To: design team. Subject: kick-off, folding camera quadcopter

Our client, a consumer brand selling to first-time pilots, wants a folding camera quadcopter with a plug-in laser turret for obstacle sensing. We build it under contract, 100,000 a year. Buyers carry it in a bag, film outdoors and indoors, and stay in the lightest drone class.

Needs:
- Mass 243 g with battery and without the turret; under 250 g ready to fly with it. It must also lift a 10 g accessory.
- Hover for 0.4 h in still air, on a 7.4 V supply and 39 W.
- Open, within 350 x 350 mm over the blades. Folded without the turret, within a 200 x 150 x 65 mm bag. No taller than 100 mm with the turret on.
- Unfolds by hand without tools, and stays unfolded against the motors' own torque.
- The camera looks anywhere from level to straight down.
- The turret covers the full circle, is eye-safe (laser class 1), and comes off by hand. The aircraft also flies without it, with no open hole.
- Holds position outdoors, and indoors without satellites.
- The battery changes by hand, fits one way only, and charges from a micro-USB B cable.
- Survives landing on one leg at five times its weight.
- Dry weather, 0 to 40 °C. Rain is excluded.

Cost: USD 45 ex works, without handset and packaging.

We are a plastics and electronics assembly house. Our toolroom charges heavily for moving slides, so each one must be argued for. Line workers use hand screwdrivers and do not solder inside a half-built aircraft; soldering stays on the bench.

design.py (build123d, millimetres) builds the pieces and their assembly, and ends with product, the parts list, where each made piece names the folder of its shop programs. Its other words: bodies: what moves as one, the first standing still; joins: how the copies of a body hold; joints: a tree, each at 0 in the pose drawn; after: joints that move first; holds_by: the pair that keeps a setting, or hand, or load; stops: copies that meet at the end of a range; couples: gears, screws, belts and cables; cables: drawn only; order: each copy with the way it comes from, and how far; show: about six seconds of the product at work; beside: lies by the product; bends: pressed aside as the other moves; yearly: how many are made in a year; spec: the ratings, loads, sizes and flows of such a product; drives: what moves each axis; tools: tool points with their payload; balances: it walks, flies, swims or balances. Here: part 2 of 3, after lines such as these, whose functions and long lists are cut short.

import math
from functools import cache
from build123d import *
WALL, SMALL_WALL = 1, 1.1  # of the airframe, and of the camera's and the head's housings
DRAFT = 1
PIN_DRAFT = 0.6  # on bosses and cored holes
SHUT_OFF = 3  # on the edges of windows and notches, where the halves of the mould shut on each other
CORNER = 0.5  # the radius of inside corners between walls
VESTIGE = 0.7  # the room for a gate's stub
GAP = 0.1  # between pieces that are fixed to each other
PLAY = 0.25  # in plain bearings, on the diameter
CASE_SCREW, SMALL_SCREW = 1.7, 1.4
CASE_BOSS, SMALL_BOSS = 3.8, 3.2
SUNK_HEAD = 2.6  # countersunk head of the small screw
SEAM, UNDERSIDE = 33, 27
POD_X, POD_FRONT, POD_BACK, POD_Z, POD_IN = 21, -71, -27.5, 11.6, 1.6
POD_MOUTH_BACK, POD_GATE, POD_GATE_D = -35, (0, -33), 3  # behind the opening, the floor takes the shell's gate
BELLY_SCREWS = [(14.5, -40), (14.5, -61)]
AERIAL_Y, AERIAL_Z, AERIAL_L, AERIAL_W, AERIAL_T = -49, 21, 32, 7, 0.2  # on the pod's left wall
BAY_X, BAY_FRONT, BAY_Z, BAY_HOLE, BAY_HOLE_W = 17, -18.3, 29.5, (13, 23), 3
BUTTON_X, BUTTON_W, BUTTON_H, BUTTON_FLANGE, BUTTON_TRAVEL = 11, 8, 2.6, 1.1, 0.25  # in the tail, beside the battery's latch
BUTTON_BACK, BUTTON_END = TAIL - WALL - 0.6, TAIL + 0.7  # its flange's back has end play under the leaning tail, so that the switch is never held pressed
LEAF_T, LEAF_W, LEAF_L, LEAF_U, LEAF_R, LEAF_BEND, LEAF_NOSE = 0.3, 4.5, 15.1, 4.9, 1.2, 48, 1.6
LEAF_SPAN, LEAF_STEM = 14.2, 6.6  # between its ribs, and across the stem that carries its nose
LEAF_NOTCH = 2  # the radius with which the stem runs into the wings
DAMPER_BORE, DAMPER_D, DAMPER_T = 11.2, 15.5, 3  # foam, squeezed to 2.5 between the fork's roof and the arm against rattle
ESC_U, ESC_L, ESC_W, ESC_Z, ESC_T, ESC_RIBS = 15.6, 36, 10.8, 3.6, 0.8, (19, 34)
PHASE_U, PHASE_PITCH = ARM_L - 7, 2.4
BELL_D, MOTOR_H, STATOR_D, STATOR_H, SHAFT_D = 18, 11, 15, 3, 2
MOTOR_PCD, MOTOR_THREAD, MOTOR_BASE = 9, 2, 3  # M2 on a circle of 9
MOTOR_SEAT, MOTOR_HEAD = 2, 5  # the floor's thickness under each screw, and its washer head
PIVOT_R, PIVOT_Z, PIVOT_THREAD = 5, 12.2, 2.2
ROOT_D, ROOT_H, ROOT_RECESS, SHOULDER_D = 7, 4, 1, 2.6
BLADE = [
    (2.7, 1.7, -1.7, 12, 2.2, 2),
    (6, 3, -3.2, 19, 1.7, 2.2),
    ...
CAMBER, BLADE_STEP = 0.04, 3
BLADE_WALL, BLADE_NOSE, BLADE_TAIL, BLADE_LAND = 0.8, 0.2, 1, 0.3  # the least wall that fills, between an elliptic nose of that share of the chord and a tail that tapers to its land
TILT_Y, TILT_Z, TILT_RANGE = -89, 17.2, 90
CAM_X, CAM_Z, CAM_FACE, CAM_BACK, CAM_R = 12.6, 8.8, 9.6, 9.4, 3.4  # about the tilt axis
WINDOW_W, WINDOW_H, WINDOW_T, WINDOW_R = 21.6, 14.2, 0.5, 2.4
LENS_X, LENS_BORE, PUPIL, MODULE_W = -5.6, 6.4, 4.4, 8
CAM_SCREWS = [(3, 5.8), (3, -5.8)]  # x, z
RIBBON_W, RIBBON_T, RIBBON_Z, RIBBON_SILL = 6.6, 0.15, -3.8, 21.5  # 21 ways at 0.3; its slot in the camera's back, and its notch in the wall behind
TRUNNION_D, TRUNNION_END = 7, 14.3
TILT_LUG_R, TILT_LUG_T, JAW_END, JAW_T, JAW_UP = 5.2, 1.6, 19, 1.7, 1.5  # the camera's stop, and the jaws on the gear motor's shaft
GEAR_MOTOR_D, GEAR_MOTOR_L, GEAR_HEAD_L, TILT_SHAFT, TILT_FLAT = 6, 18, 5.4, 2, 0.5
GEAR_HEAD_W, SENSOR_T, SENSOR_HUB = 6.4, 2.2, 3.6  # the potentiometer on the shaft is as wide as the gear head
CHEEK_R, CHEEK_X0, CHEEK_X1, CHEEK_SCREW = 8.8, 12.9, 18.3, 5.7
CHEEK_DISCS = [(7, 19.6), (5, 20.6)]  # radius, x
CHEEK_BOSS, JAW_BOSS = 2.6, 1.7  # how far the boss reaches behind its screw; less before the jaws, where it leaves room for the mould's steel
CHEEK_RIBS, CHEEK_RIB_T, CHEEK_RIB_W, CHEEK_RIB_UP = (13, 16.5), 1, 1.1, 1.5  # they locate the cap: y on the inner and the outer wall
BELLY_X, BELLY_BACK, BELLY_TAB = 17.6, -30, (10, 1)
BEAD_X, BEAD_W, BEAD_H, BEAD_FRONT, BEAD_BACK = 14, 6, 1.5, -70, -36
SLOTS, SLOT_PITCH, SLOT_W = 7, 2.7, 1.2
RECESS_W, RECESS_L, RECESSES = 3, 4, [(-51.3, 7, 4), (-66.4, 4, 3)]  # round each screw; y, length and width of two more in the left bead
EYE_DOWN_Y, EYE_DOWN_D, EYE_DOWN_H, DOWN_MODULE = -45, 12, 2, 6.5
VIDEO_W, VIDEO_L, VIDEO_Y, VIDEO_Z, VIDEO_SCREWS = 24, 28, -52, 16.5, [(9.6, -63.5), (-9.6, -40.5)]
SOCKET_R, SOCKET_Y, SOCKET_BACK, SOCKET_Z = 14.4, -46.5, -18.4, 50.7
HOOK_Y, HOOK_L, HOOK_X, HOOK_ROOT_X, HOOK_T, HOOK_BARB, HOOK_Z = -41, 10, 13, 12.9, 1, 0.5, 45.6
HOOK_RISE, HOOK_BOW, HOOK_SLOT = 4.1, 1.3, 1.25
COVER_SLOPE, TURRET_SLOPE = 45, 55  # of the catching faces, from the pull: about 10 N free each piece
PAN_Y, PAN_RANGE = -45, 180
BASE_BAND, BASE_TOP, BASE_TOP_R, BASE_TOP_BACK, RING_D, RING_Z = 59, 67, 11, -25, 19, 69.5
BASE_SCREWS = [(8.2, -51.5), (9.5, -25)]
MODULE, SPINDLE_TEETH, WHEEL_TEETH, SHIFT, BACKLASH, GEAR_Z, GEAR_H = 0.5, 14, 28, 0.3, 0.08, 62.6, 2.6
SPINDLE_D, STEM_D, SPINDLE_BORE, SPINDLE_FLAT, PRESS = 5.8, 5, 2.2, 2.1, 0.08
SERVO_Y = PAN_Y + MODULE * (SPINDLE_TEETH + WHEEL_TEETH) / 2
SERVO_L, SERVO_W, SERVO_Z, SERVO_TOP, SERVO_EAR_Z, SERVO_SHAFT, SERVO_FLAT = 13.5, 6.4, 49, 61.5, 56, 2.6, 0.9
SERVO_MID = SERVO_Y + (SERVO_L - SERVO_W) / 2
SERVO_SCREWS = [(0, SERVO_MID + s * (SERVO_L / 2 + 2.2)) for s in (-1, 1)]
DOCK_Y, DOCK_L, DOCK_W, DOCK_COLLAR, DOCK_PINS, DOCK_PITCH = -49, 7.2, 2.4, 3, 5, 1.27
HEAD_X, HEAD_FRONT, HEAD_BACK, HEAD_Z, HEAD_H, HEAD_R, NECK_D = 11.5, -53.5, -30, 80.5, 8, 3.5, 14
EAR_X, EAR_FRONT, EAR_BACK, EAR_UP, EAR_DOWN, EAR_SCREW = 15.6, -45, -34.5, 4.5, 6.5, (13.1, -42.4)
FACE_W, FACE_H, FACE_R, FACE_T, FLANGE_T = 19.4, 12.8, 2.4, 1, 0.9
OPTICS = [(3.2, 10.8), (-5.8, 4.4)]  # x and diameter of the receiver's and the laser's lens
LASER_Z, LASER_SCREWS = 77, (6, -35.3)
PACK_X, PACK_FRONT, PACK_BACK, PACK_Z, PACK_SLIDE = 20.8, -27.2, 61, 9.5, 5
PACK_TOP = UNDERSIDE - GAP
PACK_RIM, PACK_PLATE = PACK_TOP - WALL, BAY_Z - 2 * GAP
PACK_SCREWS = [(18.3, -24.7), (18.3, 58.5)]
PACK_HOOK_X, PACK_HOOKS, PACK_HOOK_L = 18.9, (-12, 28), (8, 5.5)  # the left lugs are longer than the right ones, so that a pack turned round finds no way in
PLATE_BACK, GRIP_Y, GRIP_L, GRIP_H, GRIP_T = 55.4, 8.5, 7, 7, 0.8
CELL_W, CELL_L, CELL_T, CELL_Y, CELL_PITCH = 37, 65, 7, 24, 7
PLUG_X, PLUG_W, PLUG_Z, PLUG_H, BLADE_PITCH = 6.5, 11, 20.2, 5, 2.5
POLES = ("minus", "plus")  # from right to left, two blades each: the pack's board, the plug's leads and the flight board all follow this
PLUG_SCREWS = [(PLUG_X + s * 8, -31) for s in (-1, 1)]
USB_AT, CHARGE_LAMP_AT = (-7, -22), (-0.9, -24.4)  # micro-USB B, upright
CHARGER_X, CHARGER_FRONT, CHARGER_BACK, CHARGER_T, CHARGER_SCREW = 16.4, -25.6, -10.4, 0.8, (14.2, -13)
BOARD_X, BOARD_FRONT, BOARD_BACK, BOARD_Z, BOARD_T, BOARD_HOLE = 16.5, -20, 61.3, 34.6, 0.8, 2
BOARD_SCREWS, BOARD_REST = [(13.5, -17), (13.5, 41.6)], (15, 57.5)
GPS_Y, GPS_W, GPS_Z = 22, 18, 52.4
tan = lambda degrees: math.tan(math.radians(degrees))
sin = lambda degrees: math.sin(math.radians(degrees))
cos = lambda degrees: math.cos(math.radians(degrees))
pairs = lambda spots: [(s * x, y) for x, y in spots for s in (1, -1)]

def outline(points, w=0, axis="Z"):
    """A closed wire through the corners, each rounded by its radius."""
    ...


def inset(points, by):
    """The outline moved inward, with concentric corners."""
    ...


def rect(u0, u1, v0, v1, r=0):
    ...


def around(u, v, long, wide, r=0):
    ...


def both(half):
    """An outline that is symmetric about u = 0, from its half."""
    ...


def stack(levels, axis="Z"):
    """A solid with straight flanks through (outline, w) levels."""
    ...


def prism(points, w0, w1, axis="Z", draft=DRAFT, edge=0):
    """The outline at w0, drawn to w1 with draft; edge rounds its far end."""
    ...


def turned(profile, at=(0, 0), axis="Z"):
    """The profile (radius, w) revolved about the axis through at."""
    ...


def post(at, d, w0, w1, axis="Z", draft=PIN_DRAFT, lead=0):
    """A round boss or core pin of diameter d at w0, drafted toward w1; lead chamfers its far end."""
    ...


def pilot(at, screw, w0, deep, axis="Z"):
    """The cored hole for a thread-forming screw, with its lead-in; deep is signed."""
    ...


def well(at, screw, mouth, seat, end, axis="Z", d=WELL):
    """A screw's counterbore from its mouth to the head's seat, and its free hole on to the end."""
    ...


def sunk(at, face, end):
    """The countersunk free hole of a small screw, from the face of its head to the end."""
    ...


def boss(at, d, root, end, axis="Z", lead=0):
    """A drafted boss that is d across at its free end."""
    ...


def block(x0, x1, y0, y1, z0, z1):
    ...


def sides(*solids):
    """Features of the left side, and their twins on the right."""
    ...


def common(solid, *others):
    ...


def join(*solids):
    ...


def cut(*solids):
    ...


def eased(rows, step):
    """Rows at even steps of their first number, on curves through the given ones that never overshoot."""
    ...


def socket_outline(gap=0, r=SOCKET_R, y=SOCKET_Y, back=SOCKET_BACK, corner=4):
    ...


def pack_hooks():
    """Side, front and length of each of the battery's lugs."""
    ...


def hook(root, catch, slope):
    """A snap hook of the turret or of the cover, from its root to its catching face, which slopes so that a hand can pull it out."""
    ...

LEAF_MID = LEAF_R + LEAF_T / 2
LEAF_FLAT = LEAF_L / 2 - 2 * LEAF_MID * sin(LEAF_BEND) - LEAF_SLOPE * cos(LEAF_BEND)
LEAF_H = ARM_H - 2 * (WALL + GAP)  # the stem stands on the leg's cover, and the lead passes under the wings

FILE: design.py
def make_detent_leaf():
    """A T along x with a nose that points up; its underside is z = 0, and its long edge y = 0."""
    corner = LEAF_L / 2 - LEAF_FLAT - LEAF_MID * tan(LEAF_BEND / 2)
    shift = LEAF_T * tan(LEAF_BEND / 2)
    corner_low, corner_high = corner - shift / 2, corner + shift / 2
    lower = [(LEAF_L / 2, 0), (corner_low, 0, LEAF_R + LEAF_T), (0, corner_low * tan(LEAF_BEND), LEAF_R)]
    upper = [(LEAF_L / 2, LEAF_T), (corner_high, LEAF_T, LEAF_R), (0, LEAF_T + corner_high * tan(LEAF_BEND), LEAF_R + LEAF_T)]
    with BuildPart() as leaf:
        with BuildSketch(Plane.XZ):
            add(Face(outline(both(lower) + both(upper)[::-1])))
        extrude(amount=-LEAF_H)
        with BuildSketch():
            with Locations(*pairs([(LEAF_L / 2, LEAF_W + LEAF_H / 2)])):
                RectangleRounded(LEAF_L - LEAF_STEM, LEAF_H, LEAF_NOTCH)
        extrude(amount=LEAF_T, mode=Mode.SUBTRACT)
    return leaf.part


def make_speed_controller():
    """The bare board, in the arm's plan."""
    with BuildPart() as board:
        with BuildSketch():
            add(Face(outline(esc_outline())))
        extrude(amount=ESC_T)
    return board.part


def esc_outline():
    edge, side = ESC_W / 2, []
    for u in ESC_RIBS:
        side += [(u - 0.7, edge), (u - 0.7, edge - 0.65, 0.5), (u + 0.7, edge - 0.65, 0.5), (u + 0.7, edge)]
    side = [(ESC_U, edge, 0.8), *side, (ESC_U + ESC_L, edge, 0.8)]
    return side + [(u, -v, *r) for u, v, *r in side[::-1]]


# ---------------------------------------------------------------- blades: the pivot is the origin, the span +x
def blade_line(row, share, side=0):
    """A point of a section, from the leading edge (0) to the trailing edge (1): on the back (1), the camber line or the face (-1)."""
    x, lead, trail, pitch, thick, z = row
    y, full = lead + (trail - lead) * share, 2.6 * share**0.5 * (1 - share)  # the greatest thickness lies at a third of the chord
    wall = BLADE_WALL * (1 - max(1 - share / BLADE_NOSE, 0) ** 2) ** 0.5 if share < 1 else BLADE_LAND
    return Vector(x, y, z + y * tan(pitch) + CAMBER * (lead - trail) * 4 * share * (1 - share) + side * (wall + (thick - BLADE_WALL) * full) / cos(pitch) / 2)


def blade_section(row):
    """One curve round the nose, and the tail."""
    steps, tail = [k / 6 for k in range(-6, 7)], 1 - BLADE_TAIL / (row[1] - row[2])
    points = [blade_line(row, tail * step**2, math.copysign(1, step)) for step in steps]
    return Wire([Edge.make_spline(points, parameters=steps), *Wire.make_polygon([points[-1], blade_line(row, 1, 1), blade_line(row, 1, -1), points[0]], close=False).edges()])


@cache
def make_blade_ccw():
    """The blade that turns anticlockwise."""
    r, bore = ROOT_D / 2, (SHOULDER_D + PLAY) / 2
    with BuildPart() as blade:
        join(Solid.make_loft([blade_section(row) for row in eased(BLADE, BLADE_STEP)]))
        join(turned([(0, 0), (r - 0.05, 0, 0.3), (r, ROOT_H / 2), (r - 0.05, ROOT_H, 0.3), (0, ROOT_H)]))
        with Locations((0, 0, ROOT_H)):
            CounterBoreHole(bore, r - 1.05, ROOT_RECESS)
    return blade.part


def make_blade_cw():
    with BuildPart() as blade:
        mirror(make_blade_ccw(), about=Plane.XZ)
    return blade.part


# ---------------------------------------------------------------- camera: the tilt axis is x, through the origin
TILT = Location((0, TILT_Y, TILT_Z))
GEAR_HEAD_X = CAM_X - SMALL_WALL - SENSOR_T - 0.3  # the gear motor's front face
MODULE_FACE = -CAM_FACE + WINDOW_T + SMALL_WALL + GAP  # the camera module's seat


def camera_half(way, wall=0):
    """The front (-1) or the back (1) of the housing; with a wall, its room."""
    section = inset(rect(-CAM_X, CAM_X, -CAM_Z, CAM_Z, CAM_R), wall)
    if way > 0:
        return prism(section, 0, CAM_BACK - wall, "Y", edge=3 - wall)
    face = CAM_FACE - wall - (WINDOW_T + GAP) * bool(wall)
    return stack([(section, 0), (inset(section, 0.2), -face + 1.6), (inset(section, 0.9), -face)], "Y")


def half_of(solid, way, axis="Y"):
    return common(solid, prism(rect(-99, 99, -99, 99), 0, way * 99, axis, 0))


def camera_fittings(way):
    """Trunnions, and the cradles of the gear motor and its potentiometer."""
    ribs = [prism(around(x, 0, 1.05, 2 * CAM_Z), 0, way * CAM_FACE, "Y", -0.5) for x in (GEAR_HEAD_X - GEAR_HEAD_L - 0.6, GEAR_HEAD_X - 1.5, GEAR_HEAD_X + 0.8)]
    cradles = [common(rib, camera_half(way, 0.9)) for rib in ribs]
    return [*sides(half_of(post((0, 0), TRUNNION_D, CAM_X - 0.6, TRUNNION_END, "X", 0, 0.3), way)), *cradles]


def camera_bores():
    half = (GEAR_HEAD_W + GAP) / 2
    square = both([(half, -half), (half, half)])
    keyed = [(y, z + 0.04 * math.copysign(1, z) * (y == 0)) for y, z in [square[0], square[1], (0, square[1][1]), square[2], square[3], (0, square[0][1])]]
    return [
        post((0, 0), GEAR_MOTOR_D + GAP, -1, GEAR_HEAD_X - 1, "X", 0),
        prism(keyed, GEAR_HEAD_X - GEAR_HEAD_L, GEAR_HEAD_X + SENSOR_T + GAP, "X", 0),
        prism(rect(0, GEAR_HEAD_X + SENSOR_T, -1.3, 1.3), 0, half + 3.2, "Y"),  # the potentiometer's leads pass behind the motor
        post((0, 0), TILT_SHAFT + 1, GEAR_HEAD_X, TRUNNION_END + 1, "X", 0),
        post((0, 0), TRUNNION_D - 2.2, -CAM_X + 2, -TRUNNION_END - 1, "X", 0),  # the leads' way
    ]


def window_outline(gap=0):
    return inset(around(0, 0, WINDOW_W, WINDOW_H, WINDOW_R), gap)


@cache
def make_camera_front():
    with BuildPart() as front:
        join(camera_half(-1))
        cut(camera_half(-1, SMALL_WALL))
        join(*camera_fittings(-1))
        join(*(common(prism(around(x, z + math.copysign(1, z), SMALL_BOSS, SMALL_BOSS + 2, 1.2), 0, -CAM_FACE, "Y", -0.5), camera_half(-1, 0.8)) for x, z in CAM_SCREWS))
        join(*(prism(around(LENS_X, s * (MODULE_W / 2 + 0.7), 5, 1.2), MODULE_FACE - 0.2, MODULE_FACE + 2.5, "Y") for s in (1, -1)))  # the module's pocket
        cut(*camera_bores(), *(pilot(at, SMALL_SCREW, 0, -4.5, "Y") for at in CAM_SCREWS))
        cut(prism(window_outline(-GAP), -CAM_FACE, -CAM_FACE + WINDOW_T, "Y", 0))
        with BuildSketch(Plane.XZ.offset(CAM_FACE)):
            with Locations((LENS_X, 0)):
                Circle(LENS_BORE / 2)
        extrude(amount=-CAM_FACE - MODULE_FACE, mode=Mode.SUBTRACT)
    return front.part


def camera_wells():
    return [well(at, SMALL_SCREW, CAM_BACK + 1, SMALL_WALL + 0.3, -1, "Y", 3.3) for at in CAM_SCREWS]


@cache
def make_camera_back():
    with BuildPart() as back:
        join(camera_half(1))
        cut(camera_half(1, SMALL_WALL).cut(*(post(at, 5.3, 0, CAM_BACK, "Y", -PIN_DRAFT) for at in CAM_SCREWS)))
        join(*camera_fittings(1), prism(rect(CAM_X - 0.5, TRUNNION_END - 0.4, -TILT_LUG_T / 2, TILT_LUG_T / 2), TRUNNION_D / 2 - 0.7, TILT_LUG_R, "Y", 0.5))
        cut(*camera_bores(), *camera_wells())
        with BuildSketch(Plane.XZ.offset(-CAM_BACK)):
            with Locations((LENS_X, RIBBON_Z)):
                SlotOverall(RIBBON_W + 1, 1.2)  # the ribbon's way
        extrude(amount=SMALL_WALL + GAP, mode=Mode.SUBTRACT)
    return back.part


def make_camera_window():
    with BuildPart() as window:
        with BuildSketch():
            RectangleRounded(WINDOW_W, WINDOW_H, WINDOW_R)
            with Locations((LENS_X, 0)):
                Circle(PUPIL / 2, mode=Mode.SUBTRACT)
        extrude(amount=WINDOW_T)
    return window.part


CHEEK_TAIL = POD_FRONT - TILT_Y
BELLY_Z, BELLY_FRONT, BULKHEAD_Z = POD_Z - SMALL_WALL, POD_FRONT + 0.5, UNDERSIDE - 0.4
CHEEK_IN_POD = 2.4  # the lower halves' tails reach so far into the pod


def cheek_profile(way, wall=0):
    """The left cheek from the side: a round about the axis, and a tail back to the pod. The lower tail's end leans forward from the plate."""
    r, end = CHEEK_R - wall, CHEEK_TAIL - GAP * (way > 0) + CHEEK_IN_POD * (way < 0) + wall
    under, plate = BELLY_Z - TILT_Z + wall, POD_Z - TILT_Z + wall
    tail = [(end, r), (end, -1)] if way > 0 else [(r, -r), (end - 5, under), (end, under), (end, plate), (end - (1 - plate) * tan(SHUT_OFF), 1)]
    return [(-r, -way), (-r, way * r, r), *tail]


def cheek_slab(x0, x1, way):
    return prism(rect(x0, x1, -30, 40), 0, way * 12)


def cheek(way, wall=0):
    """The upper (1) or lower (-1) half of the left cheek; with a wall, its room."""
    drum = common(prism(cheek_profile(way, wall), CHEEK_X0 - 1, CHEEK_X1 + 1, "X", 0), cheek_slab(CHEEK_X0 + wall, CHEEK_X1 - wall, way))
    discs = [common(post((0, 0), 2 * (r - wall), CHEEK_X1 - 2, x + 1, "X", 0), cheek_slab(CHEEK_X1 - 3, x - wall, way)) for r, x in CHEEK_DISCS]
    return [drum, *discs]


def cheek_room(way):
    """The room in a cheek's half, with round corners where its flanks meet its floor or roof."""
    flanks = lambda solid: [f for f in solid.faces() if abs(f.normal_at().X) > 0.9]
    rim = lambda solid: [e for f in flanks(solid) for e in f.edges() if abs((e @ 0.5).Z) > 1 and (e @ 0.5).Y < CHEEK_TAIL + CHEEK_IN_POD * (way < 0) + WALL / 2]
    return [solid.fillet(CORNER, rim(solid)) for solid in cheek(way, SMALL_WALL)]


def cheek_well():
    return well(((CHEEK_X0 + CHEEK_X1) / 2, -CHEEK_SCREW), SMALL_SCREW, CHEEK_R + 1, 2, -1, d=3.2)


def lug_way():
    """The quarter turn that the camera's lug has in the left cheek: its ends are the stops, level and down."""
    r, back = TILT_LUG_R + 0.5, -TILT_LUG_T / 2
    return prism([(back, back), (r, back), (r, r, r - 0.5), (back, r)], CHEEK_X0 - 1, TRUNNION_END + 0.3, "X", 0)


def shaft_jaws():
    """Two walls in the lower left cheek grip the gear motor's shaft across its flat, and a rib between them is its bed."""
    start, near, far = TRUNNION_END + 0.5, 0.02 - TILT_SHAFT / 2, TILT_FLAT - 0.02
    lower = [prism(rect(start, JAW_END + 0.8, near - JAW_T, near), 0, -CHEEK_R, draft=-PIN_DRAFT), prism(rect(start, JAW_END + 0.8, far, far + JAW_T), 0, -CHEEK_R, draft=-PIN_DRAFT),
             prism(rect(start + 1.2, start + 2.5, -CHEEK_SCREW + 1, far + 0.5), -TILT_SHAFT / 2 - 0.05, -CHEEK_R, draft=-0.5)]
    drum, *discs = cheek(-1, 0.5)
    tips = [prism([(y, 0), (y + s * JAW_T, 0), (y + s * (JAW_T - 0.05), JAW_UP), (y + s * 0.4, JAW_UP), (y, JAW_UP - 0.5)], start, JAW_END, "X", 0) for y, s in ((near, -1), (far, 1))]
    return [*(common(wall, drum.fuse(*discs)) for wall in lower), *tips]


def cap_ribs():
    """A rib on each wall of the lower cheek's tail rises into the cap, and keeps it from turning on its screw. The wires pass between them."""
    drum, ribs = cheek(-1, 0.5)[0], []
    for y, wall, s in zip(CHEEK_RIBS, (CHEEK_X0 + SMALL_WALL, CHEEK_X1 - SMALL_WALL), (1, -1)):
        plan = lambda start: rect(*sorted((wall + s * start, wall + s * CHEEK_RIB_W)), y - CHEEK_RIB_T / 2, y + CHEEK_RIB_T / 2)
        ribs += [common(prism(plan(-SMALL_WALL / 4), 0, -CHEEK_R, draft=-0.5), drum), prism(plan(GAP), 0, CHEEK_RIB_UP, edge=0.3)]
    return ribs


def cheek_half(way, driven):
    """A cheek's half with its bearing and screw boss. The driven one keys the gear motor's shaft; the other leads the wires back."""
    middle = (CHEEK_X0 + CHEEK_X1) / 2
    behind = JAW_BOSS if driven and way < 0 else CHEEK_BOSS
    solid = prism(rect(CHEEK_X0, CHEEK_X1 + 1, -CHEEK_R - 1, -CHEEK_SCREW + behind), -12 * way, 12 * way, draft=-0.5)
    room = [r.cut(solid) for r in cheek_room(way)]
    with BuildPart() as half:
        join(*cheek(way))
        cut(*room)
        cut(post((0, 0), TRUNNION_D + PLAY, CHEEK_X0 - 1, TRUNNION_END + 0.3, "X", 0))
        if driven:
            cut(lug_way())
        if driven and way < 0:
            join(*shaft_jaws())
        if way > 0:
            cut(cheek_well())
        else:
            join(*cap_ribs())
            cut(pilot((middle, -CHEEK_SCREW), SMALL_SCREW, 0, -4.4))
    return half.part


def make_left_cheek_cap():
    return cheek_half(1, True)


def make_right_cheek_cap():
    with BuildPart() as cap:
        mirror(cheek_half(1, False), about=Plane.YZ)
    return cap.part


def belly_lens():
    return post((0, EYE_DOWN_Y), 4, BELLY_Z - EYE_DOWN_H - 1, BELLY_Z, draft=0)


def ribbon_notch():
    return prism(around(LENS_X, BELLY_FRONT + 1, RIBBON_W + 2, 4), RIBBON_SILL, BULKHEAD_Z + 1, draft=-2)


def bead(points):
    return prism(points, BELLY_Z, BELLY_Z - BEAD_H, draft=25, edge=1.4)


@cache
def make_belly_housing():
    """The slotted plate under the pod, with the lower halves of the cheeks."""
    front, eye = BELLY_FRONT, BELLY_Z - EYE_DOWN_H
    recesses = [(x, y, RECESS_L, RECESS_W) for x, y in pairs(BELLY_SCREWS)] + [(BELLY_SCREWS[0][0], *recess) for recess in RECESSES]
    with BuildPart() as belly:
        join(prism(rect(-BELLY_X, BELLY_X, front, BELLY_BACK, 2), POD_Z, BELLY_Z))
        join(prism(around(0, BELLY_BACK, BELLY_TAB[0], 2 * BELLY_TAB[1], 0.6), POD_Z, BELLY_Z))
        join(*sides(bead(rect(BEAD_X - BEAD_W / 2, BEAD_X + BEAD_W / 2, BEAD_FRONT, BEAD_BACK, 2.8))), bead(rect(BEAD_W / 2 - BEAD_X, BEAD_X - BEAD_W / 2, BEAD_BACK + 0.4, BELLY_BACK - 0.4, 2.5)))
        with BuildSketch(Plane.XY.offset(BELLY_Z)):
            with Locations((0, (front + BELLY_BACK) / 2)):
                with GridLocations(SLOT_PITCH, 0, SLOTS, 1):
                    SlotOverall(BELLY_BACK - front - 12, SLOT_W, rotation=90)
            with Locations((0, EYE_DOWN_Y)):
                Rectangle(EYE_DOWN_D + 2, EYE_DOWN_D + 2, mode=Mode.SUBTRACT)
        extrude(amount=SMALL_WALL, mode=Mode.SUBTRACT)
        cut(*(prism(around(x, y, wide, long, 1), BELLY_Z, BELLY_Z - 2 * BEAD_H, draft=-3) for x, y, long, wide in recesses))
        join(post((0, EYE_DOWN_Y), EYE_DOWN_D, BELLY_Z, eye, draft=3, lead=0.5))
        cut(prism(around(0, EYE_DOWN_Y, DOWN_MODULE + 0.2, DOWN_MODULE + 0.2), eye + SMALL_WALL, POD_Z, draft=-DRAFT), belly_lens())
        join(TILT * cheek_half(-1, True), (TILT * cheek_half(-1, False)).mirror(Plane.YZ))
        foot = [(front - 0.05, POD_Z - 0.6), (front + 2.2, POD_Z - 0.6), (front + 2.2, POD_Z), (front + 1.4, POD_Z, CORNER)]
        tapered = prism([*foot, (front + 1.1, BULKHEAD_Z), (front - 0.05, BULKHEAD_Z), (front - 0.15, TILT_Z)], -20, 20, "X", 0)
        stepped = both([(CHEEK_X0 + 0.6, POD_Z - 1), (CHEEK_X0 + 0.5, TILT_Z), (CHEEK_X0 - 0.4, TILT_Z), (CHEEK_X0 - 0.6, BULKHEAD_Z + 1)])
        join(common(tapered, prism(stepped, front - 4, front + 4, "Y", 0)))  # the wall behind the camera
        cut(ribbon_notch(), post(POD_GATE, POD_GATE_D + 1.6, POD_Z, POD_Z - VESTIGE, draft=30))  # the stub of the lower shell's gate lies in the dimple
        for at in VIDEO_SCREWS:
            join(boss(at, SMALL_BOSS, POD_Z, VIDEO_Z))
            cut(pilot(at, SMALL_SCREW, VIDEO_Z, -4.4))
        cut(*(sunk(at, BELLY_Z, POD_Z) for at in pairs(BELLY_SCREWS)))
    return belly.part


# ---------------------------------------------------------------- turret
FLOOR_TOP, FLOOR_IN = SOCKET_Z + WALL, 2 * GAP + WALL + 0.05
NECK_Z, SPINDLE_TOP = RING_Z + 0.2, HEAD_Z - HEAD_H + SMALL_WALL
SPINDLE_END = SPINDLE_TOP + 1.1


def turret_cone(wall=0):
    crown = socket_outline(wall, BASE_TOP_R, PAN_Y, BASE_TOP_BACK, 6)
    return stack([(socket_outline(GAP + wall), SOCKET_Z), (socket_outline(GAP + wall + 0.15), BASE_BAND - wall / 5), (inset(crown, -wall / 3), BASE_TOP - wall)])


def turret_ring(wall=0):
    return post((0, PAN_Y), RING_D - 2 * wall, BASE_TOP - 2, RING_Z - wall, draft=2, lead=0 if wall else 0.7)


@cache
def make_turret_base():
    slope = (SOCKET_R - 0.25 - BASE_TOP_R) / (BASE_TOP - BASE_BAND)
    flank = lambda z: SOCKET_R + 0.1 - (z - BASE_BAND) * slope
    with BuildPart() as base:
        join(turret_cone(), turret_ring())
        chamfer(base.edges().group_by(Axis.Z)[0], CORNER)  # it leads into the socket and clears its round corner
        join(*sides(*(prism(rect(flank(z) - 1, flank(z), -40, -32), z - 0.3, z + 1.3) for z in (BASE_BAND + 1.2 + 1.9 * k for k in range(3)))))  # grip ribs
        cut(turret_cone(WALL).fuse(turret_ring(WALL)).cut(*(boss(at, SMALL_BOSS, RING_Z, FLOOR_TOP) for at in pairs(BASE_SCREWS))))
        join(boss((0, PAN_Y), SPINDLE_D + 2.7, RING_Z - WALL + 0.2, GEAR_Z + GEAR_H + 0.2))  # the journal
        join(boss((0, SERVO_Y), SERVO_SHAFT + 1.2, BASE_TOP - WALL + 0.2, GEAR_Z + GEAR_H + 0.25))  # it keeps the wheel on the servo
        cut(*(pilot(at, SMALL_SCREW, FLOOR_TOP, 4.5) for at in pairs(BASE_SCREWS)))
        cut(turned([(0, GEAR_Z), (SPINDLE_D / 2 + 0.5, GEAR_Z + GEAR_H + 0.2), (SPINDLE_D / 2 + 0.16, GEAR_Z + GEAR_H + 0.6), (SPINDLE_D / 2 + 0.11, RING_Z), (0, RING_Z)], (0, PAN_Y)))
    return base.part


def servo_well(wall=0):
    return prism(around(0, SERVO_MID, SERVO_W + 2.6 - 2 * wall, SERVO_L + 2.6 - 2 * wall, 0 if wall else 1), FLOOR_TOP if wall else SOCKET_Z, SERVO_Z - GAP - 1.1 + wall)


HOOK_ROOT_Z, HOOK_BOW_X = SOCKET_Z + HOOK_RISE, HOOK_X - HOOK_T - 0.25 - HOOK_SLOT


def hook_bow():
    """It stands on the floor and carries the left hook's root."""
    top = HOOK_ROOT_Z + HOOK_BOW
    profile = [(HOOK_BOW_X - HOOK_BOW - 0.1, SOCKET_Z), (HOOK_BOW_X - 0.05, SOCKET_Z), (HOOK_BOW_X, HOOK_ROOT_Z + 0.5, 0.5), (HOOK_BOW_X + HOOK_SLOT - 0.01, HOOK_ROOT_Z + 0.5, 0.45), (HOOK_BOW_X + HOOK_SLOT, HOOK_ROOT_Z),
               (HOOK_ROOT_X, HOOK_ROOT_Z), (HOOK_ROOT_X - 0.03, top + 0.5, 1.2), (HOOK_BOW_X - HOOK_BOW, top + 0.5, 1.2)]
    return common(prism(profile, HOOK_Y - HOOK_L, HOOK_Y + HOOK_L, "Y", 0), prism(around(HOOK_X, HOOK_Y, 12, HOOK_L), HOOK_ROOT_Z, top + 1).fuse(prism(around(HOOK_X, HOOK_Y, 12, HOOK_L), HOOK_ROOT_Z, SOCKET_Z - 1)))


@cache
def make_turret_floor():
    """It carries the servo, the plug and the two hooks."""
    with BuildPart() as floor:
        with BuildSketch(Plane.XY.offset(SOCKET_Z)):
            add(Face(outline(socket_outline(FLOOR_IN))))
            split(bisect_by=Plane.XZ.offset(-SOCKET_Y + SOCKET_R - FLOOR_IN - VESTIGE), keep=Keep.BOTTOM)  # a flat for the gate's stub
            with Locations(*pairs([(HOOK_BOW_X - HOOK_BOW / 2 + 2, HOOK_Y)])):
                Rectangle(4, HOOK_L + 2.4, mode=Mode.SUBTRACT)
        extrude(amount=WALL)
        join(*sides(hook_bow()))
        join(servo_well(), *sides(hook(HOOK_ROOT_Z, HOOK_Z, TURRET_SLOPE)), *(boss(at, SMALL_BOSS - 0.1, FLOOR_TOP, SERVO_EAR_Z) for at in SERVO_SCREWS))
        join(prism(around(0, DOCK_Y, DOCK_L + 2.4, DOCK_W + 2.4, 1), FLOOR_TOP, FLOOR_TOP + 1.2))
        cut(servo_well(1.1), block(-DOCK_L / 2 - 0.05, DOCK_L / 2 + 0.05, DOCK_Y - DOCK_W / 2 - 0.05, DOCK_Y + DOCK_W / 2 + 0.05, SOCKET_Z, BASE_BAND))
        cut(*(pilot(at, SMALL_SCREW, SERVO_EAR_Z, -3.9) for at in SERVO_SCREWS), *(sunk(at, SOCKET_Z, FLOOR_TOP) for at in pairs(BASE_SCREWS)))
    return floor.part


def gear_face(teeth, shift):
    """Involute teeth of 20 degrees; one is centred on +x."""
    pitch = MODULE * teeth / 2
    base, tip, root = pitch * cos(20), pitch + MODULE * (1 + shift), pitch - MODULE * (1.25 - shift)
    involute = lambda r: math.tan(math.acos(min(base / r, 1))) - math.acos(min(base / r, 1))
    half = lambda r: (MODULE * (math.pi / 2 + 2 * shift * tan(20)) - BACKLASH) / (2 * pitch) + involute(pitch) - involute(r)
    polar = lambda r, a: Vector(r * math.cos(a), r * math.sin(a))
    radii, step, edges = [root + (tip - root) * k / 5 for k in range(6)], 2 * math.pi / teeth, []
    for a in (k * step for k in range(teeth)):
        up, down = [polar(r, a - half(r)) for r in radii], [polar(r, a + half(r)) for r in radii[::-1]]
        edges += [Edge.make_spline(up), Edge.make_three_point_arc(up[-1], polar(tip, a), down[0]), Edge.make_spline(down),
                  Edge.make_three_point_arc(down[-1], polar(root, a + step / 2), polar(root, a + step - half(root)))]
    return Face(Wire(edges))


def flatted(d, flat, z0, z1, at=(0, 0), lead=0):
    """A round with a flat toward +x, that far from its axis."""
    return common(post(at, d, z0, z1, draft=0, lead=lead), block(at[0] - d, at[0] + flat, at[1] - d, at[1] + d, min(z0, z1) - 1, max(z0, z1) + 1))


def make_pan_spindle():
    """The head's hollow shaft, with its pinion."""
    neck, top = NECK_Z - GEAR_Z, SPINDLE_END - GEAR_Z
    with BuildPart() as spindle:
        with BuildSketch():
            add(gear_face(SPINDLE_TEETH, SHIFT).rotate(Axis.Z, 90))
        extrude(amount=GEAR_H)
        join(boss((0, 0), SPINDLE_D, GEAR_H, neck), flatted(STEM_D + PRESS, SPINDLE_FLAT + PRESS / 2, neck, top, lead=0.3))
        cut(post((0, 0), SPINDLE_BORE + 0.2, 0, top, draft=0.5))
    return spindle.part


def make_pan_wheel():
    """The servo's wheel."""
    with BuildPart() as wheel:
        with BuildSketch():
            add(gear_face(WHEEL_TEETH, -SHIFT).rotate(Axis.Z, 180 / WHEEL_TEETH - 90))
        extrude(amount=GEAR_H)
        with BuildSketch(Plane.XY.offset(GEAR_H)):
            Circle(MODULE * WHEEL_TEETH / 2 - 2.1)
            Circle(SERVO_SHAFT / 2 + 1.3, mode=Mode.SUBTRACT)
        extrude(amount=WALL - GEAR_H, mode=Mode.SUBTRACT)
        cut(flatted(SERVO_SHAFT - 0.06, SERVO_FLAT - 0.03, 0, GEAR_H))
    return wheel.part


def head_half(way, wall=0):
    """The head's upper (1) or lower (-1) shell; with a wall, its room."""
    z, lean = HEAD_Z + way * (HEAD_H - wall), (HEAD_H - wall) * tan(DRAFT)
    front = both([(HEAD_X - wall, HEAD_Z), (HEAD_X - wall - lean, z, HEAD_R - wall)])
    side = [(HEAD_FRONT + wall, HEAD_Z), (HEAD_FRONT + wall + lean, z, max(1 - wall, 0.2)), (HEAD_BACK - wall - lean, z, 3 - wall), (HEAD_BACK - wall, HEAD_Z)]
    plan = [(x, y, r) for x, y, r in both([(HEAD_X - wall + 0.1, HEAD_FRONT + wall - 0.1, max(1.4 - wall, 0.4)), (HEAD_X - wall + 0.1, HEAD_BACK - wall + 0.1, 3 - wall)])]
    return common(prism(front, HEAD_FRONT - 1, HEAD_BACK + 1, "Y", 0), prism(side, -20, 20, "X", 0), prism(plan, HEAD_Z, z + way))


def face_notch(way, gap=GAP):
    w, h = FACE_W / 2 + gap, FACE_H / 2 + gap
    return prism(both([(w + 0.06, HEAD_Z), (w, HEAD_Z + way * h, FACE_R + gap)]), HEAD_FRONT - 1, HEAD_FRONT + WALL + 0.3, "Y", 0)


FLANGE_Y = HEAD_FRONT + SMALL_WALL + 0.15  # the face's flange lies behind the front wall


def face_ribs(way):
    """They stand behind the face's flange, and make a groove with the front wall."""
    y = FLANGE_Y + FLANGE_T + GAP
    return sides(common(prism(rect(FACE_W / 2 - 0.6, HEAD_X, y, y + SMALL_WALL), HEAD_Z, HEAD_Z + way * HEAD_H, draft=-0.5), head_half(way, SMALL_WALL / 2)))


def head_shell(way):
    high = EAR_UP if way > 0 else EAR_DOWN
    with BuildPart() as shell:
        join(head_half(way), *sides(prism(rect(HEAD_X - 2, EAR_X, EAR_FRONT, EAR_BACK, 1.8), HEAD_Z, HEAD_Z + way * high, edge=0.8)))
        if way > 0:
            crown = HEAD_Z + HEAD_H
            cut(head_half(way, SMALL_WALL).cut(prism(around(0, -41.5, 12.4, 6.4, 3), crown, crown - SMALL_WALL - 0.8)))
            cut(prism(around(0, -41.5, 10.4, 4.4, 2.2), crown, crown - 0.8, draft=25))  # the thumb notch
            cut(*(well(at, SMALL_SCREW, crown, HEAD_Z + high - 1.5, HEAD_Z, d=3.1) for at in pairs([EAR_SCREW])))
        else:
            cut(head_half(way, SMALL_WALL))
            join(post((0, PAN_Y), NECK_D, SPINDLE_TOP - 0.3, NECK_Z, draft=2, lead=0.4))
            join(*(boss(at, SMALL_BOSS, SPINDLE_TOP - 0.2, LASER_Z) for at in pairs([LASER_SCREWS])))
            cut(turned([(STEM_D / 2 + 1.3, SPINDLE_TOP), (NECK_D / 2 - 1.3, SPINDLE_TOP), (NECK_D / 2 - 1.4, NECK_Z + SMALL_WALL), (STEM_D / 2 + 1.4, NECK_Z + SMALL_WALL)], (0, PAN_Y)))
            cut(flatted(STEM_D, SPINDLE_FLAT, NECK_Z, SPINDLE_TOP, (0, PAN_Y)))
            cut(*(pilot(at, SMALL_SCREW, HEAD_Z, -4) for at in pairs([EAR_SCREW])), *(pilot(at, SMALL_SCREW, LASER_Z, -3.7) for at in pairs([LASER_SCREWS])))
        join(*face_ribs(way))
        cut(face_notch(way), *sides(prism(rect(HEAD_X + 0.2, EAR_X - SMALL_WALL, EAR_SCREW[1] + 2.7, EAR_BACK - SMALL_WALL, 0.6), HEAD_Z, HEAD_Z + way * (high - SMALL_WALL))))
    return shell.part


def make_head_top():
    return head_shell(1)


def make_head_bottom():
    return head_shell(-1)


def make_head_face():
    """The plate that the lenses look through; its front is z = 0, and its flange lies in a groove of the head's shells."""
    with BuildPart() as face:
        with BuildSketch():
            RectangleRounded(FACE_W, FACE_H, FACE_R)
        extrude(amount=-FACE_T)
        with BuildSketch(Plane.XY.offset(-FACE_T)):
            RectangleRounded(FACE_W + 1, FACE_H + 0.8, FACE_R + 0.2)
        extrude(amount=-FLANGE_T)
        for x, d in OPTICS:
            with Locations((x, 0)):
                Hole(d / 2 + 0.05)
    return face.part


# ---------------------------------------------------------------- battery


def pack_outline(wall=0):
    return inset(rect(-PACK_X, PACK_X, PACK_FRONT, PACK_BACK, 3), wall)

def pack_mouth():
    return prism(rect(PLUG_X - PLUG_W / 2 - GAP, PLUG_X + PLUG_W / 2 + GAP, PACK_FRONT - 1, PACK_FRONT + 1.7), PLUG_Z, PACK_RIM, draft=-SHUT_OFF)


def pack_grips(z0, z1):
    return sides(prism(around(PACK_X, GRIP_Y, 2 * GRIP_T, GRIP_L, 0.5), z0, z1))


CELL_LEADS = [(k - 1.5) * CELL_PITCH for k in range(4)]  # minus, twice the middle, plus


@cache
def make_battery_case():
    floor, seat, guard = PACK_Z + WALL, PLUG_Z - CHARGER_T, CHARGER_BACK + 0.3
    within = prism(pack_outline(WALL / 2), PACK_RIM, floor - 0.2, edge=1.8)  # ribs end inside the walls
    with BuildPart() as case:
        join(prism(pack_outline(), PACK_RIM, PACK_Z, edge=2.4), *pack_grips(PACK_RIM, PACK_RIM - GRIP_H))
        posts = [prism(around(x + 2, y + math.copysign(2, y), SMALL_BOSS + 3.8, SMALL_BOSS + 3.8, 1.5), PACK_RIM, PACK_Z, draft=-PIN_DRAFT) for x, y in PACK_SCREWS]
        cut(prism(pack_outline(WALL), PACK_RIM, floor, edge=1.4).cut(*sides(*posts)), pack_mouth())
        # a wall keeps the cells off the board's edge; their leads lie in its notches
        wall = common(prism(rect(-PACK_X, PACK_X, guard, guard + WALL), PLUG_Z + 0.8, PACK_Z, draft=-0.5), within)
        join(wall.cut(*(prism(around(x, guard, 2.2, 4), PACK_Z + 3.3, PACK_RIM, draft=-DRAFT) for x in CELL_LEADS[:2])))
        join(*(prism(rect(x - SMALL_BOSS / 2, x + SMALL_BOSS / 2, y - SMALL_BOSS / 2, guard + 0.9, 0.8), seat, floor - 0.2, draft=-0.5) for x, y in pairs([CHARGER_SCREW])))
        join(*(common(prism(around(x, CHARGER_FRONT + 0.2, 1.2, 2.4), PACK_Z, seat, draft=0.5), within) for x in (-13.4, USB_AT[0], 13.4)))  # ledges under the board
        cut(*(pilot(at, SMALL_SCREW, PACK_RIM, -4.5) for at in pairs(PACK_SCREWS)), *(pilot(at, SMALL_SCREW, seat, -4.5) for at in pairs([CHARGER_SCREW])))
    return case.part


def pack_plate(wall=0):
    return prism(inset(rect(-BAY_X + 0.25, BAY_X - 0.25, BAY_FRONT + 0.2, PLATE_BACK, 1), wall), PACK_TOP - 2 * wall, PACK_PLATE - wall)


SOCKET_CREST = 4  # the length of the blade socket that shows in the lid


@cache
def make_battery_lid():
    """It is closed over the cells."""
    over = UNDERSIDE + WALL + GAP
    with BuildPart() as lid:
        join(prism(pack_outline(), PACK_RIM, PACK_TOP), pack_plate(), *pack_grips(PACK_RIM, PACK_TOP))
        for side, y, long in pack_hooks():
            profile = [(y, over + 0.3), (y + 1, over), (y + long, over), (y + long, PACK_PLATE), (y, PACK_PLATE)]
            join(prism(profile, side * (BAY_X - 1), side * PACK_HOOK_X, "X", 0))
        cut(pack_plate(WALL))
        with BuildSketch(Plane.XY.offset(PACK_RIM)):
            with Locations((PLUG_X, PACK_FRONT)):
                Rectangle(PLUG_W + 2 * GAP, 2 * (SOCKET_CREST + GAP))
            with Locations(USB_AT):
                RectangleRounded(8.4, 3.6, 0.8)
            with Locations(CHARGE_LAMP_AT):
                Circle(0.6)
        extrude(amount=WALL, mode=Mode.SUBTRACT)
        cut(*(sunk(at, PACK_TOP, PACK_RIM) for at in pairs(PACK_SCREWS)))
    return lid.part


def bare_board(half, front, back, thick, screws, hole):
    with BuildPart() as board:
        with BuildSketch():
            with Locations((0, (front + back) / 2)):
                RectangleRounded(2 * half, back - front, 1)
            with Locations(*pairs(screws)):
                Circle(hole / 2, mode=Mode.SUBTRACT)
        extrude(amount=thick)
    return board.part


def make_flight_board():
    return bare_board(BOARD_X, BOARD_FRONT, BOARD_BACK, BOARD_T, BOARD_SCREWS, BOARD_HOLE)


def make_battery_board():
    return bare_board(CHARGER_X, CHARGER_FRONT, CHARGER_BACK, CHARGER_T, [CHARGER_SCREW], SMALL_SCREW + 0.3)


# ---------------------------------------------------------------- bought: screws bear on z = 0 and point down
def cross_recess(head, top):
    profile = [(-0.3 * head, top + 0.01), (0.3 * head, top + 0.01), (0.1 * head, top - 0.25 * head), (-0.1 * head, top - 0.25 * head)]
    return [prism(profile, -0.06 * head, 0.06 * head, axis, 0) for axis in "XY"]


def pan_screw(d, length, head, high, point):
    with BuildPart() as screw:
        with BuildSketch(Plane.XZ):
            Polygon((0, -length), (0.09 * d if point > 0.5 else 0.38 * d, -length), (d / 2, point - length), (d / 2, 0), (head / 2, 0), (head / 2, high / 2), (head / 3, high), (0, high), align=None)
        revolve(axis=Axis.Z)
        cut(*cross_recess(head, high))
    return screw.part


def make_tapping_screw(d, length):
    return pan_screw(d, length, 1.9 * d, 0.83 * d, 0.8 * d)


def make_motor_screw():
    return pan_screw(MOTOR_THREAD, MOTOR_SEAT + MOTOR_BASE, MOTOR_HEAD, 1.1, 0.24)


def make_countersunk_screw():
    """Its head's top is z = 0."""
    r = SMALL_SCREW / 2
    with BuildPart() as screw:
        with BuildSketch(Plane.XZ):
            Polygon((0, -4), (r - 0.3, -4), (r, -3.6), (r, r - SUNK_HEAD / 2), (SUNK_HEAD / 2, 0), (0, 0), align=None)
        revolve(axis=Axis.Z)
        cut(*cross_recess(SUNK_HEAD, 0))
    return screw.part


def make_blade_screw():
    """Its shoulder stands on z = 0."""
    neck, r = ROOT_H - ROOT_RECESS + 0.15, MOTOR_THREAD / 2
    with BuildPart() as screw:
        with BuildSketch(Plane.XZ):
            Polygon((0, -PIVOT_THREAD), (r - 0.2, -PIVOT_THREAD), (r, 0.2 - PIVOT_THREAD), (r, 0), (SHOULDER_D / 2, 0), (SHOULDER_D / 2, neck), (2.2, neck), (2.2, neck + 0.8), (0, neck + 0.8), align=None)
        revolve(axis=Axis.Z)
        cut(*cross_recess(3.6, neck + 0.8))
    return screw.part


# ---------------------------------------------------------------- bought: the 1503 outrunner, whose base stands on z = 0
TUBE_D, BEARING_D, BEARING_H, STATOR_Z, BELL_Z, BELL_WALL = 6.2, 5, 2.5, 4.7, 3.3, 0.5
TUBE_TOP = STATOR_Z + STATOR_H + 0.4


def make_motor_base():
    with BuildPart() as base:
        Cylinder(STATOR_D / 2, MOTOR_BASE, align=(Align.CENTER, Align.CENTER, Align.MIN))
        Cylinder(TUBE_D / 2, TUBE_TOP, align=(Align.CENTER, Align.CENTER, Align.MIN))
        Cylinder(BEARING_D / 2, 3 * TUBE_TOP, mode=Mode.SUBTRACT)
        with PolarLocations(MOTOR_PCD / 2, 3):
            Cylinder(MOTOR_THREAD / 2, 3 * MOTOR_BASE, mode=Mode.SUBTRACT)
        with Locations((-STATOR_D / 2, 0)):
            Box(4, 2 * PHASE_PITCH + 2, 3 * MOTOR_BASE, mode=Mode.SUBTRACT)  # the leads' outlet
    return base.part


def make_motor_bearing():
    with BuildPart() as bearing:
        with BuildSketch():
            Circle(BEARING_D / 2)
            Circle(SHAFT_D / 2 + 0.02, mode=Mode.SUBTRACT)
        extrude(amount=BEARING_H)
    return bearing.part


def make_motor_stator():
    with BuildPart() as stator:
        with BuildSketch(Plane.XY.offset(STATOR_Z)):
            Circle(STATOR_D / 2)
            with PolarLocations(STATOR_D / 2 - 1.5, 9, 20):
                Rectangle(4, 0.9, mode=Mode.SUBTRACT)
        extrude(amount=STATOR_H)
        with BuildSketch(Plane.XY.offset(STATOR_Z - 1.2)):
            with PolarLocations(5.3, 9):
                RectangleRounded(2.8, 2.5, 0.8)  # coils
        extrude(amount=STATOR_H + 2.4)
        Cylinder(TUBE_D / 2, 3 * MOTOR_H, mode=Mode.SUBTRACT)
    return stator.part


def make_motor_ring():
    with BuildPart() as ring:
        with BuildSketch(Plane.XY.offset(BELL_Z)):
            Circle(BELL_D / 2)
            Circle(BELL_D / 2 - BELL_WALL, mode=Mode.SUBTRACT)
        extrude(amount=MOTOR_H - BELL_Z)
        chamfer(ring.edges().group_by(Axis.Z)[-1].sort_by(SortBy.LENGTH)[-1], 0.3)
        with BuildSketch(Plane.XY.offset(STATOR_Z - 0.3)):
            with PolarLocations(STATOR_D / 2 + 0.6, 12):
                Rectangle(0.9, 3.2)  # magnets
        extrude(amount=STATOR_H + 0.6)
    return ring.part


def make_motor_bell():
    """The bell's top, with the shaft and the blades' posts."""
    with BuildPart() as bell:
        with BuildSketch(Plane.XY.offset(MOTOR_H - 1.6)):
            Circle(BELL_D / 2 - BELL_WALL)
            for angle in (62, 118, 242, 298):
                with Locations((5.7 * cos(angle), 5.7 * sin(angle))):
                    SlotOverall(3.9, 2.9, rotation=angle + 90, mode=Mode.SUBTRACT)
        extrude(amount=1.5)
        with BuildSketch(Plane.XY.offset(MOTOR_H - 1.8)):
            with PolarLocations(PIVOT_R, 2):
                Circle(2.6)
            Circle(1.6)
        extrude(amount=PIVOT_Z - MOTOR_H + 1.8)
        with BuildSketch(Plane.XY.offset(-0.6)):
            Circle(SHAFT_D / 2)
        extrude(amount=MOTOR_H)
        with BuildSketch(Plane.XY.offset(-0.4)):
            Circle(1.8)  # the shaft's clip
        extrude(amount=0.35)
        with BuildSketch(Plane.XY.offset(TUBE_TOP + 0.05)):
            Circle(1.5)
        extrude(amount=2)
        with Locations((0, 0, PIVOT_Z)), PolarLocations(PIVOT_R, 2):
            Hole(MOTOR_THREAD / 2, PIVOT_THREAD + 0.5)
    return bell.part


# ---------------------------------------------------------------- bought: small drives, modules, cells and plugs
def make_tilt_motor():
    with BuildPart() as motor:
        with BuildSketch(Plane.YZ.offset(GEAR_HEAD_X)):
            Circle(GEAR_MOTOR_D / 2)
        extrude(amount=-GEAR_MOTOR_L)
        with BuildSketch(Plane.YZ.offset(GEAR_HEAD_X)):
            RectangleRounded(GEAR_HEAD_W, GEAR_HEAD_W, 0.5)
        extrude(amount=-GEAR_HEAD_L + GAP)
        cut(post((0, 0), TILT_SHAFT + 0.06, GEAR_HEAD_X, GEAR_HEAD_X - 3.2, "X", 0))
    return motor.part


def make_tilt_shaft():
    with BuildPart() as shaft:
        with BuildSketch(Plane.YZ.offset(GEAR_HEAD_X - 3)):
            Circle(TILT_SHAFT / 2)
        extrude(amount=JAW_END - GEAR_HEAD_X + 3)
        cut(block(GEAR_HEAD_X, 30, TILT_FLAT, 2, -2, 2))
    return shaft.part


def make_tilt_sensor():
    with BuildPart() as sensor:
        with BuildSketch(Plane.YZ.offset(GEAR_HEAD_X + GAP)):
            RectangleRounded(GEAR_HEAD_W, GEAR_HEAD_W, 0.5)
            Circle(SENSOR_HUB / 2 + 0.03, mode=Mode.SUBTRACT)
        extrude(amount=SENSOR_T)
    return sensor.part


def make_sensor_rotor():
    with BuildPart() as rotor:
        with BuildSketch(Plane.YZ.offset(GEAR_HEAD_X + GAP)):
            Circle(SENSOR_HUB / 2)
            Circle(TILT_SHAFT / 2, mode=Mode.SUBTRACT)
            with Locations((TILT_FLAT + 0.3, 0)):
                Rectangle(0.6, TILT_SHAFT)  # it lies on the shaft's flat
        extrude(amount=SENSOR_T)
    return rotor.part


def camera_module(side, deep, barrel, long):
    """The barrel points up from z = 0."""
    with BuildPart() as module:
        Box(side, side, deep, align=(Align.CENTER, Align.CENTER, Align.MAX))
        Cylinder(barrel / 2, long, align=(Align.CENTER, Align.CENTER, Align.MIN))
        with Locations((0, 0, long)):
            CounterSinkHole(barrel / 7, barrel / 2.6, 0.8, 140)
    return module.part


def make_front_camera():
    return camera_module(MODULE_W, 4, LENS_BORE - 0.2, 1)


def make_down_camera():
    return camera_module(DOWN_MODULE, 3.4, 3.8, 1)


RIBBON_SOCKETS = [(LENS_X, VIDEO_Y - VIDEO_L / 2 + 2), (0, VIDEO_Y + VIDEO_L / 2 - 2)]


def make_video_module():
    with BuildPart() as module:
        with BuildSketch():
            with Locations((0, VIDEO_Y)):
                RectangleRounded(VIDEO_W, VIDEO_L, 1)
            with Locations(*VIDEO_SCREWS):
                Circle(SMALL_SCREW / 2 + 0.15, mode=Mode.SUBTRACT)
        extrude(amount=0.8)
        with BuildSketch(Plane.XY.offset(0.8)):
            with Locations((0, VIDEO_Y + 1)):
                RectangleRounded(14, 15, 0.6)  # the shield
            with Locations(*RIBBON_SOCKETS):
                Rectangle(RIBBON_W + 1.8, 3)  # upright ribbon sockets
        extrude(amount=1.6)
    return module.part


def make_radio_aerial():
    """Its adhesive face is z = 0."""
    with BuildPart() as aerial:
        with BuildSketch():
            RectangleRounded(AERIAL_L, AERIAL_W, 1)
        extrude(amount=AERIAL_T)
    return aerial.part


def make_gps_module():
    """Its patch antenna's top is z = 0."""
    with BuildPart() as module:
        Box(GPS_W - 2, GPS_W - 2, 2, align=(Align.CENTER, Align.CENTER, Align.MAX))
        with Locations((0, 0, -2.4)):
            Box(GPS_W, GPS_W, 0.8)
        with Locations((0, 0, -3.8)):
            Box(13, 13, 2)
    return module.part


def make_servo_case():
    with BuildPart() as case:
        with BuildSketch(Plane.XY.offset(SERVO_Z)):
            with Locations((0, SERVO_MID)):
                RectangleRounded(SERVO_W, SERVO_L, 0.5)
        extrude(amount=SERVO_TOP - SERVO_Z)
        with BuildSketch(Plane.XY.offset(SERVO_EAR_Z)):
            with Locations((0, SERVO_MID)):
                RectangleRounded(SERVO_W - 1.4, SERVO_L + 7.4, 1)
            with Locations(*SERVO_SCREWS):
                Circle(SMALL_SCREW / 2 + 0.1, mode=Mode.SUBTRACT)
        extrude(amount=1)
        cut(post((0, SERVO_Y), SERVO_SHAFT + 1.06, SERVO_TOP, SERVO_TOP - 3.2, draft=0))
    return case.part


def make_servo_output():
    with BuildPart() as output:
        with BuildSketch(Plane.XY.offset(SERVO_TOP - 3)):
            Circle(SERVO_SHAFT / 2 + 0.5)
        extrude(amount=GEAR_Z - SERVO_TOP + 3)
        join(flatted(SERVO_SHAFT, SERVO_FLAT, GEAR_Z, GEAR_Z + GEAR_H, lead=0.2))
    return output.part


def make_push_on_washer():
    """Its tongues bite into the pan spindle. They are drawn flat"""
    with BuildPart() as washer:
        with BuildSketch():
            Circle(4.5)
            Circle((STEM_D + PRESS) / 2, mode=Mode.SUBTRACT)
            with PolarLocations(2.7, 6):
                Rectangle(1.6, 0.5, mode=Mode.SUBTRACT)
        extrude(amount=0.25)
    return washer.part


LENS_Y = HEAD_FRONT + 0.6


def make_laser_module():
    with BuildPart() as module:
        with BuildSketch(Plane.XY.offset(LASER_Z)):
            with Locations((0, -40.5)):
                Rectangle(17, 15)
            with Locations(*pairs([LASER_SCREWS])):
                Circle(SMALL_SCREW / 2 + 0.1, mode=Mode.SUBTRACT)
        extrude(amount=0.8)
        join(block(-8.5, 8.5, -48, -38.5, LASER_Z, LASER_Z + 8.8))
        join(*(post((x, HEAD_Z), d - 0.1, -47, LENS_Y + 1.2, "Y", 0) for x, d in OPTICS))
    return module.part


def make_laser_lens(d):
    """Its flat back is z = 0."""
    with BuildPart() as lens:
        with BuildSketch(Plane.XZ):
            with BuildLine():
                Polyline((0, 1.2), (0, 0), (d / 2, 0), (d / 2, 0.6))
                TangentArc((0, 1.2), (d / 2, 0.6), tangent=(1, 0))
            make_face()
        revolve(axis=Axis.Z)
    return lens.part


def make_dock_plug():
    with BuildPart() as plug:
        Box(DOCK_L, DOCK_W, 2.4, align=(Align.CENTER, Align.CENTER, Align.MIN))
        with GridLocations(DOCK_PITCH, 0, DOCK_PINS, 1):
            Box(0.4, 0.4, 3, align=(Align.CENTER, Align.CENTER, Align.MAX))
    return plug.part


def make_dock_socket():
    with BuildPart() as socket:
        Box(DOCK_L, DOCK_W, 4.4, align=(Align.CENTER, Align.CENTER, Align.MAX))
        with GridLocations(DOCK_PITCH, 0, DOCK_PINS, 1):
            Box(0.42, 0.42, 3.4, align=(Align.CENTER, Align.CENTER, Align.MAX), mode=Mode.SUBTRACT)
    return socket.part


BLADES = [(POLES[k // 2], PLUG_X + (k - 1.5) * BLADE_PITCH) for k in range(4)]  # pole and x


def blade_contacts(thick, y0, y1, top=PLUG_Z + PLUG_H - 1.5):
    return [block(x - thick / 2, x + thick / 2, y0, y1, PLUG_Z + 1.5 - thick / 2, top + thick / 2) for _, x in BLADES]


def make_battery_plug():
    with BuildPart() as plug:
        join(block(PLUG_X - PLUG_W / 2, PLUG_X + PLUG_W / 2, POD_BACK - 6, POD_BACK, PLUG_Z, PLUG_Z + PLUG_H), *blade_contacts(0.5, POD_BACK - 1, POD_BACK + 4.6))
        with BuildSketch(Plane.XY.offset(PLUG_Z)):
            with Locations((PLUG_X, PLUG_SCREWS[0][1])):
                SlotCenterToCenter(PLUG_SCREWS[1][0] - PLUG_SCREWS[0][0], 3.4)
            with Locations(*PLUG_SCREWS):
                Circle(SMALL_SCREW / 2 + 0.1, mode=Mode.SUBTRACT)
        extrude(amount=1)
    return plug.part


def make_battery_socket():
    with BuildPart() as socket:
        join(block(PLUG_X - PLUG_W / 2, PLUG_X + PLUG_W / 2, PACK_FRONT + 0.1, PACK_FRONT + 7.5, PLUG_Z, PLUG_Z + PLUG_H))
        join(block(PLUG_X - PLUG_W / 2, PLUG_X + PLUG_W / 2, PACK_FRONT + 0.1, PACK_FRONT + SOCKET_CREST, PLUG_Z, PACK_TOP - GAP))
        cut(*blade_contacts(0.52, PACK_FRONT, PACK_FRONT + 5), *blade_contacts(0.52, PACK_FRONT, PACK_FRONT + SOCKET_CREST - 1, PACK_TOP))
    return socket.part


def make_cell():
    with BuildPart() as cell:
        with BuildSketch(Plane.XZ):
            RectangleRounded(CELL_W, CELL_T, 1.6)
        extrude(amount=CELL_L / 2, both=True)
    return cell.part


def make_arm_damper():
    """Its adhesive face is z = 0."""
    with BuildPart() as damper:
        with BuildSketch():
            Circle(DAMPER_D / 2)
            Circle(DAMPER_BORE / 2, mode=Mode.SUBTRACT)
        extrude(amount=-DAMPER_T)
    return damper.part


def make_nose_lamp():
    with BuildPart() as lamp:
        with BuildSketch(Plane.XZ):
            add(Face(outline([(0, 0), (1.9, 0), (1.9, 1), (1.5, 1), (1.5, 5.16, 1.5), (0, 5.16)])))
        revolve(axis=Axis.Z)
        with GridLocations(2.5, 0, 2, 1):
            Box(0.5, 0.5, 4, align=(Align.CENTER, Align.CENTER, Align.MAX))
    return lamp.part


SWITCH_FACE, SWITCH_DEEP, SWITCH_H = BUTTON_BACK - BUTTON_FLANGE - 0.65, 2.9, 1.35  # the side-push switch under the flight board's rear edge
PLUNGER_Z = BOARD_Z - SWITCH_H / 2


def make_power_switch():
    with BuildPart() as switch:
        join(block(-1.75, 1.75, SWITCH_FACE - SWITCH_DEEP, SWITCH_FACE, BOARD_Z - SWITCH_H, BOARD_Z))
        cut(block(-0.88, 0.88, SWITCH_FACE - 1.5 - BUTTON_TRAVEL, SWITCH_FACE, PLUNGER_Z - 0.38, PLUNGER_Z + 0.38))
    return switch.part


def make_switch_plunger():
    with BuildPart() as plunger:
        join(block(-0.85, 0.85, SWITCH_FACE - 1.5, SWITCH_FACE + 0.65, PLUNGER_Z - 0.35, PLUNGER_Z + 0.35))
    return plunger.part


DRIVER_D, DRIVER_HANDLE, DRIVER_BLADE = 6.6, 25, 21


def make_driver_handle():
    r = DRIVER_D / 2
    with BuildPart() as handle:
        join(turned([(1, 0), (r - 0.3, 0, 0.6), (r - 0.3, 2.5), (r - 0.9, 4.5, 2), (r, 7), (r, DRIVER_HANDLE, 2), (0, DRIVER_HANDLE), (0, 12), (1, 12)]))
        with Locations((0, 0, 17.5)), PolarLocations(r + 0.5, 6, 30):
            Cylinder(1, 20, mode=Mode.SUBTRACT)
    return handle.part


def make_driver_blade():
    with BuildPart() as blade:
        join(post((0, 0), 2, 12, -DRIVER_BLADE, draft=0))
        cut(*(prism([(s * 0.2, -DRIVER_BLADE), (s * 1.1, 5 - DRIVER_BLADE), (s * 1.1, -DRIVER_BLADE)], -2, 2, "X", 0) for s in (1, -1)))
    return blade.part
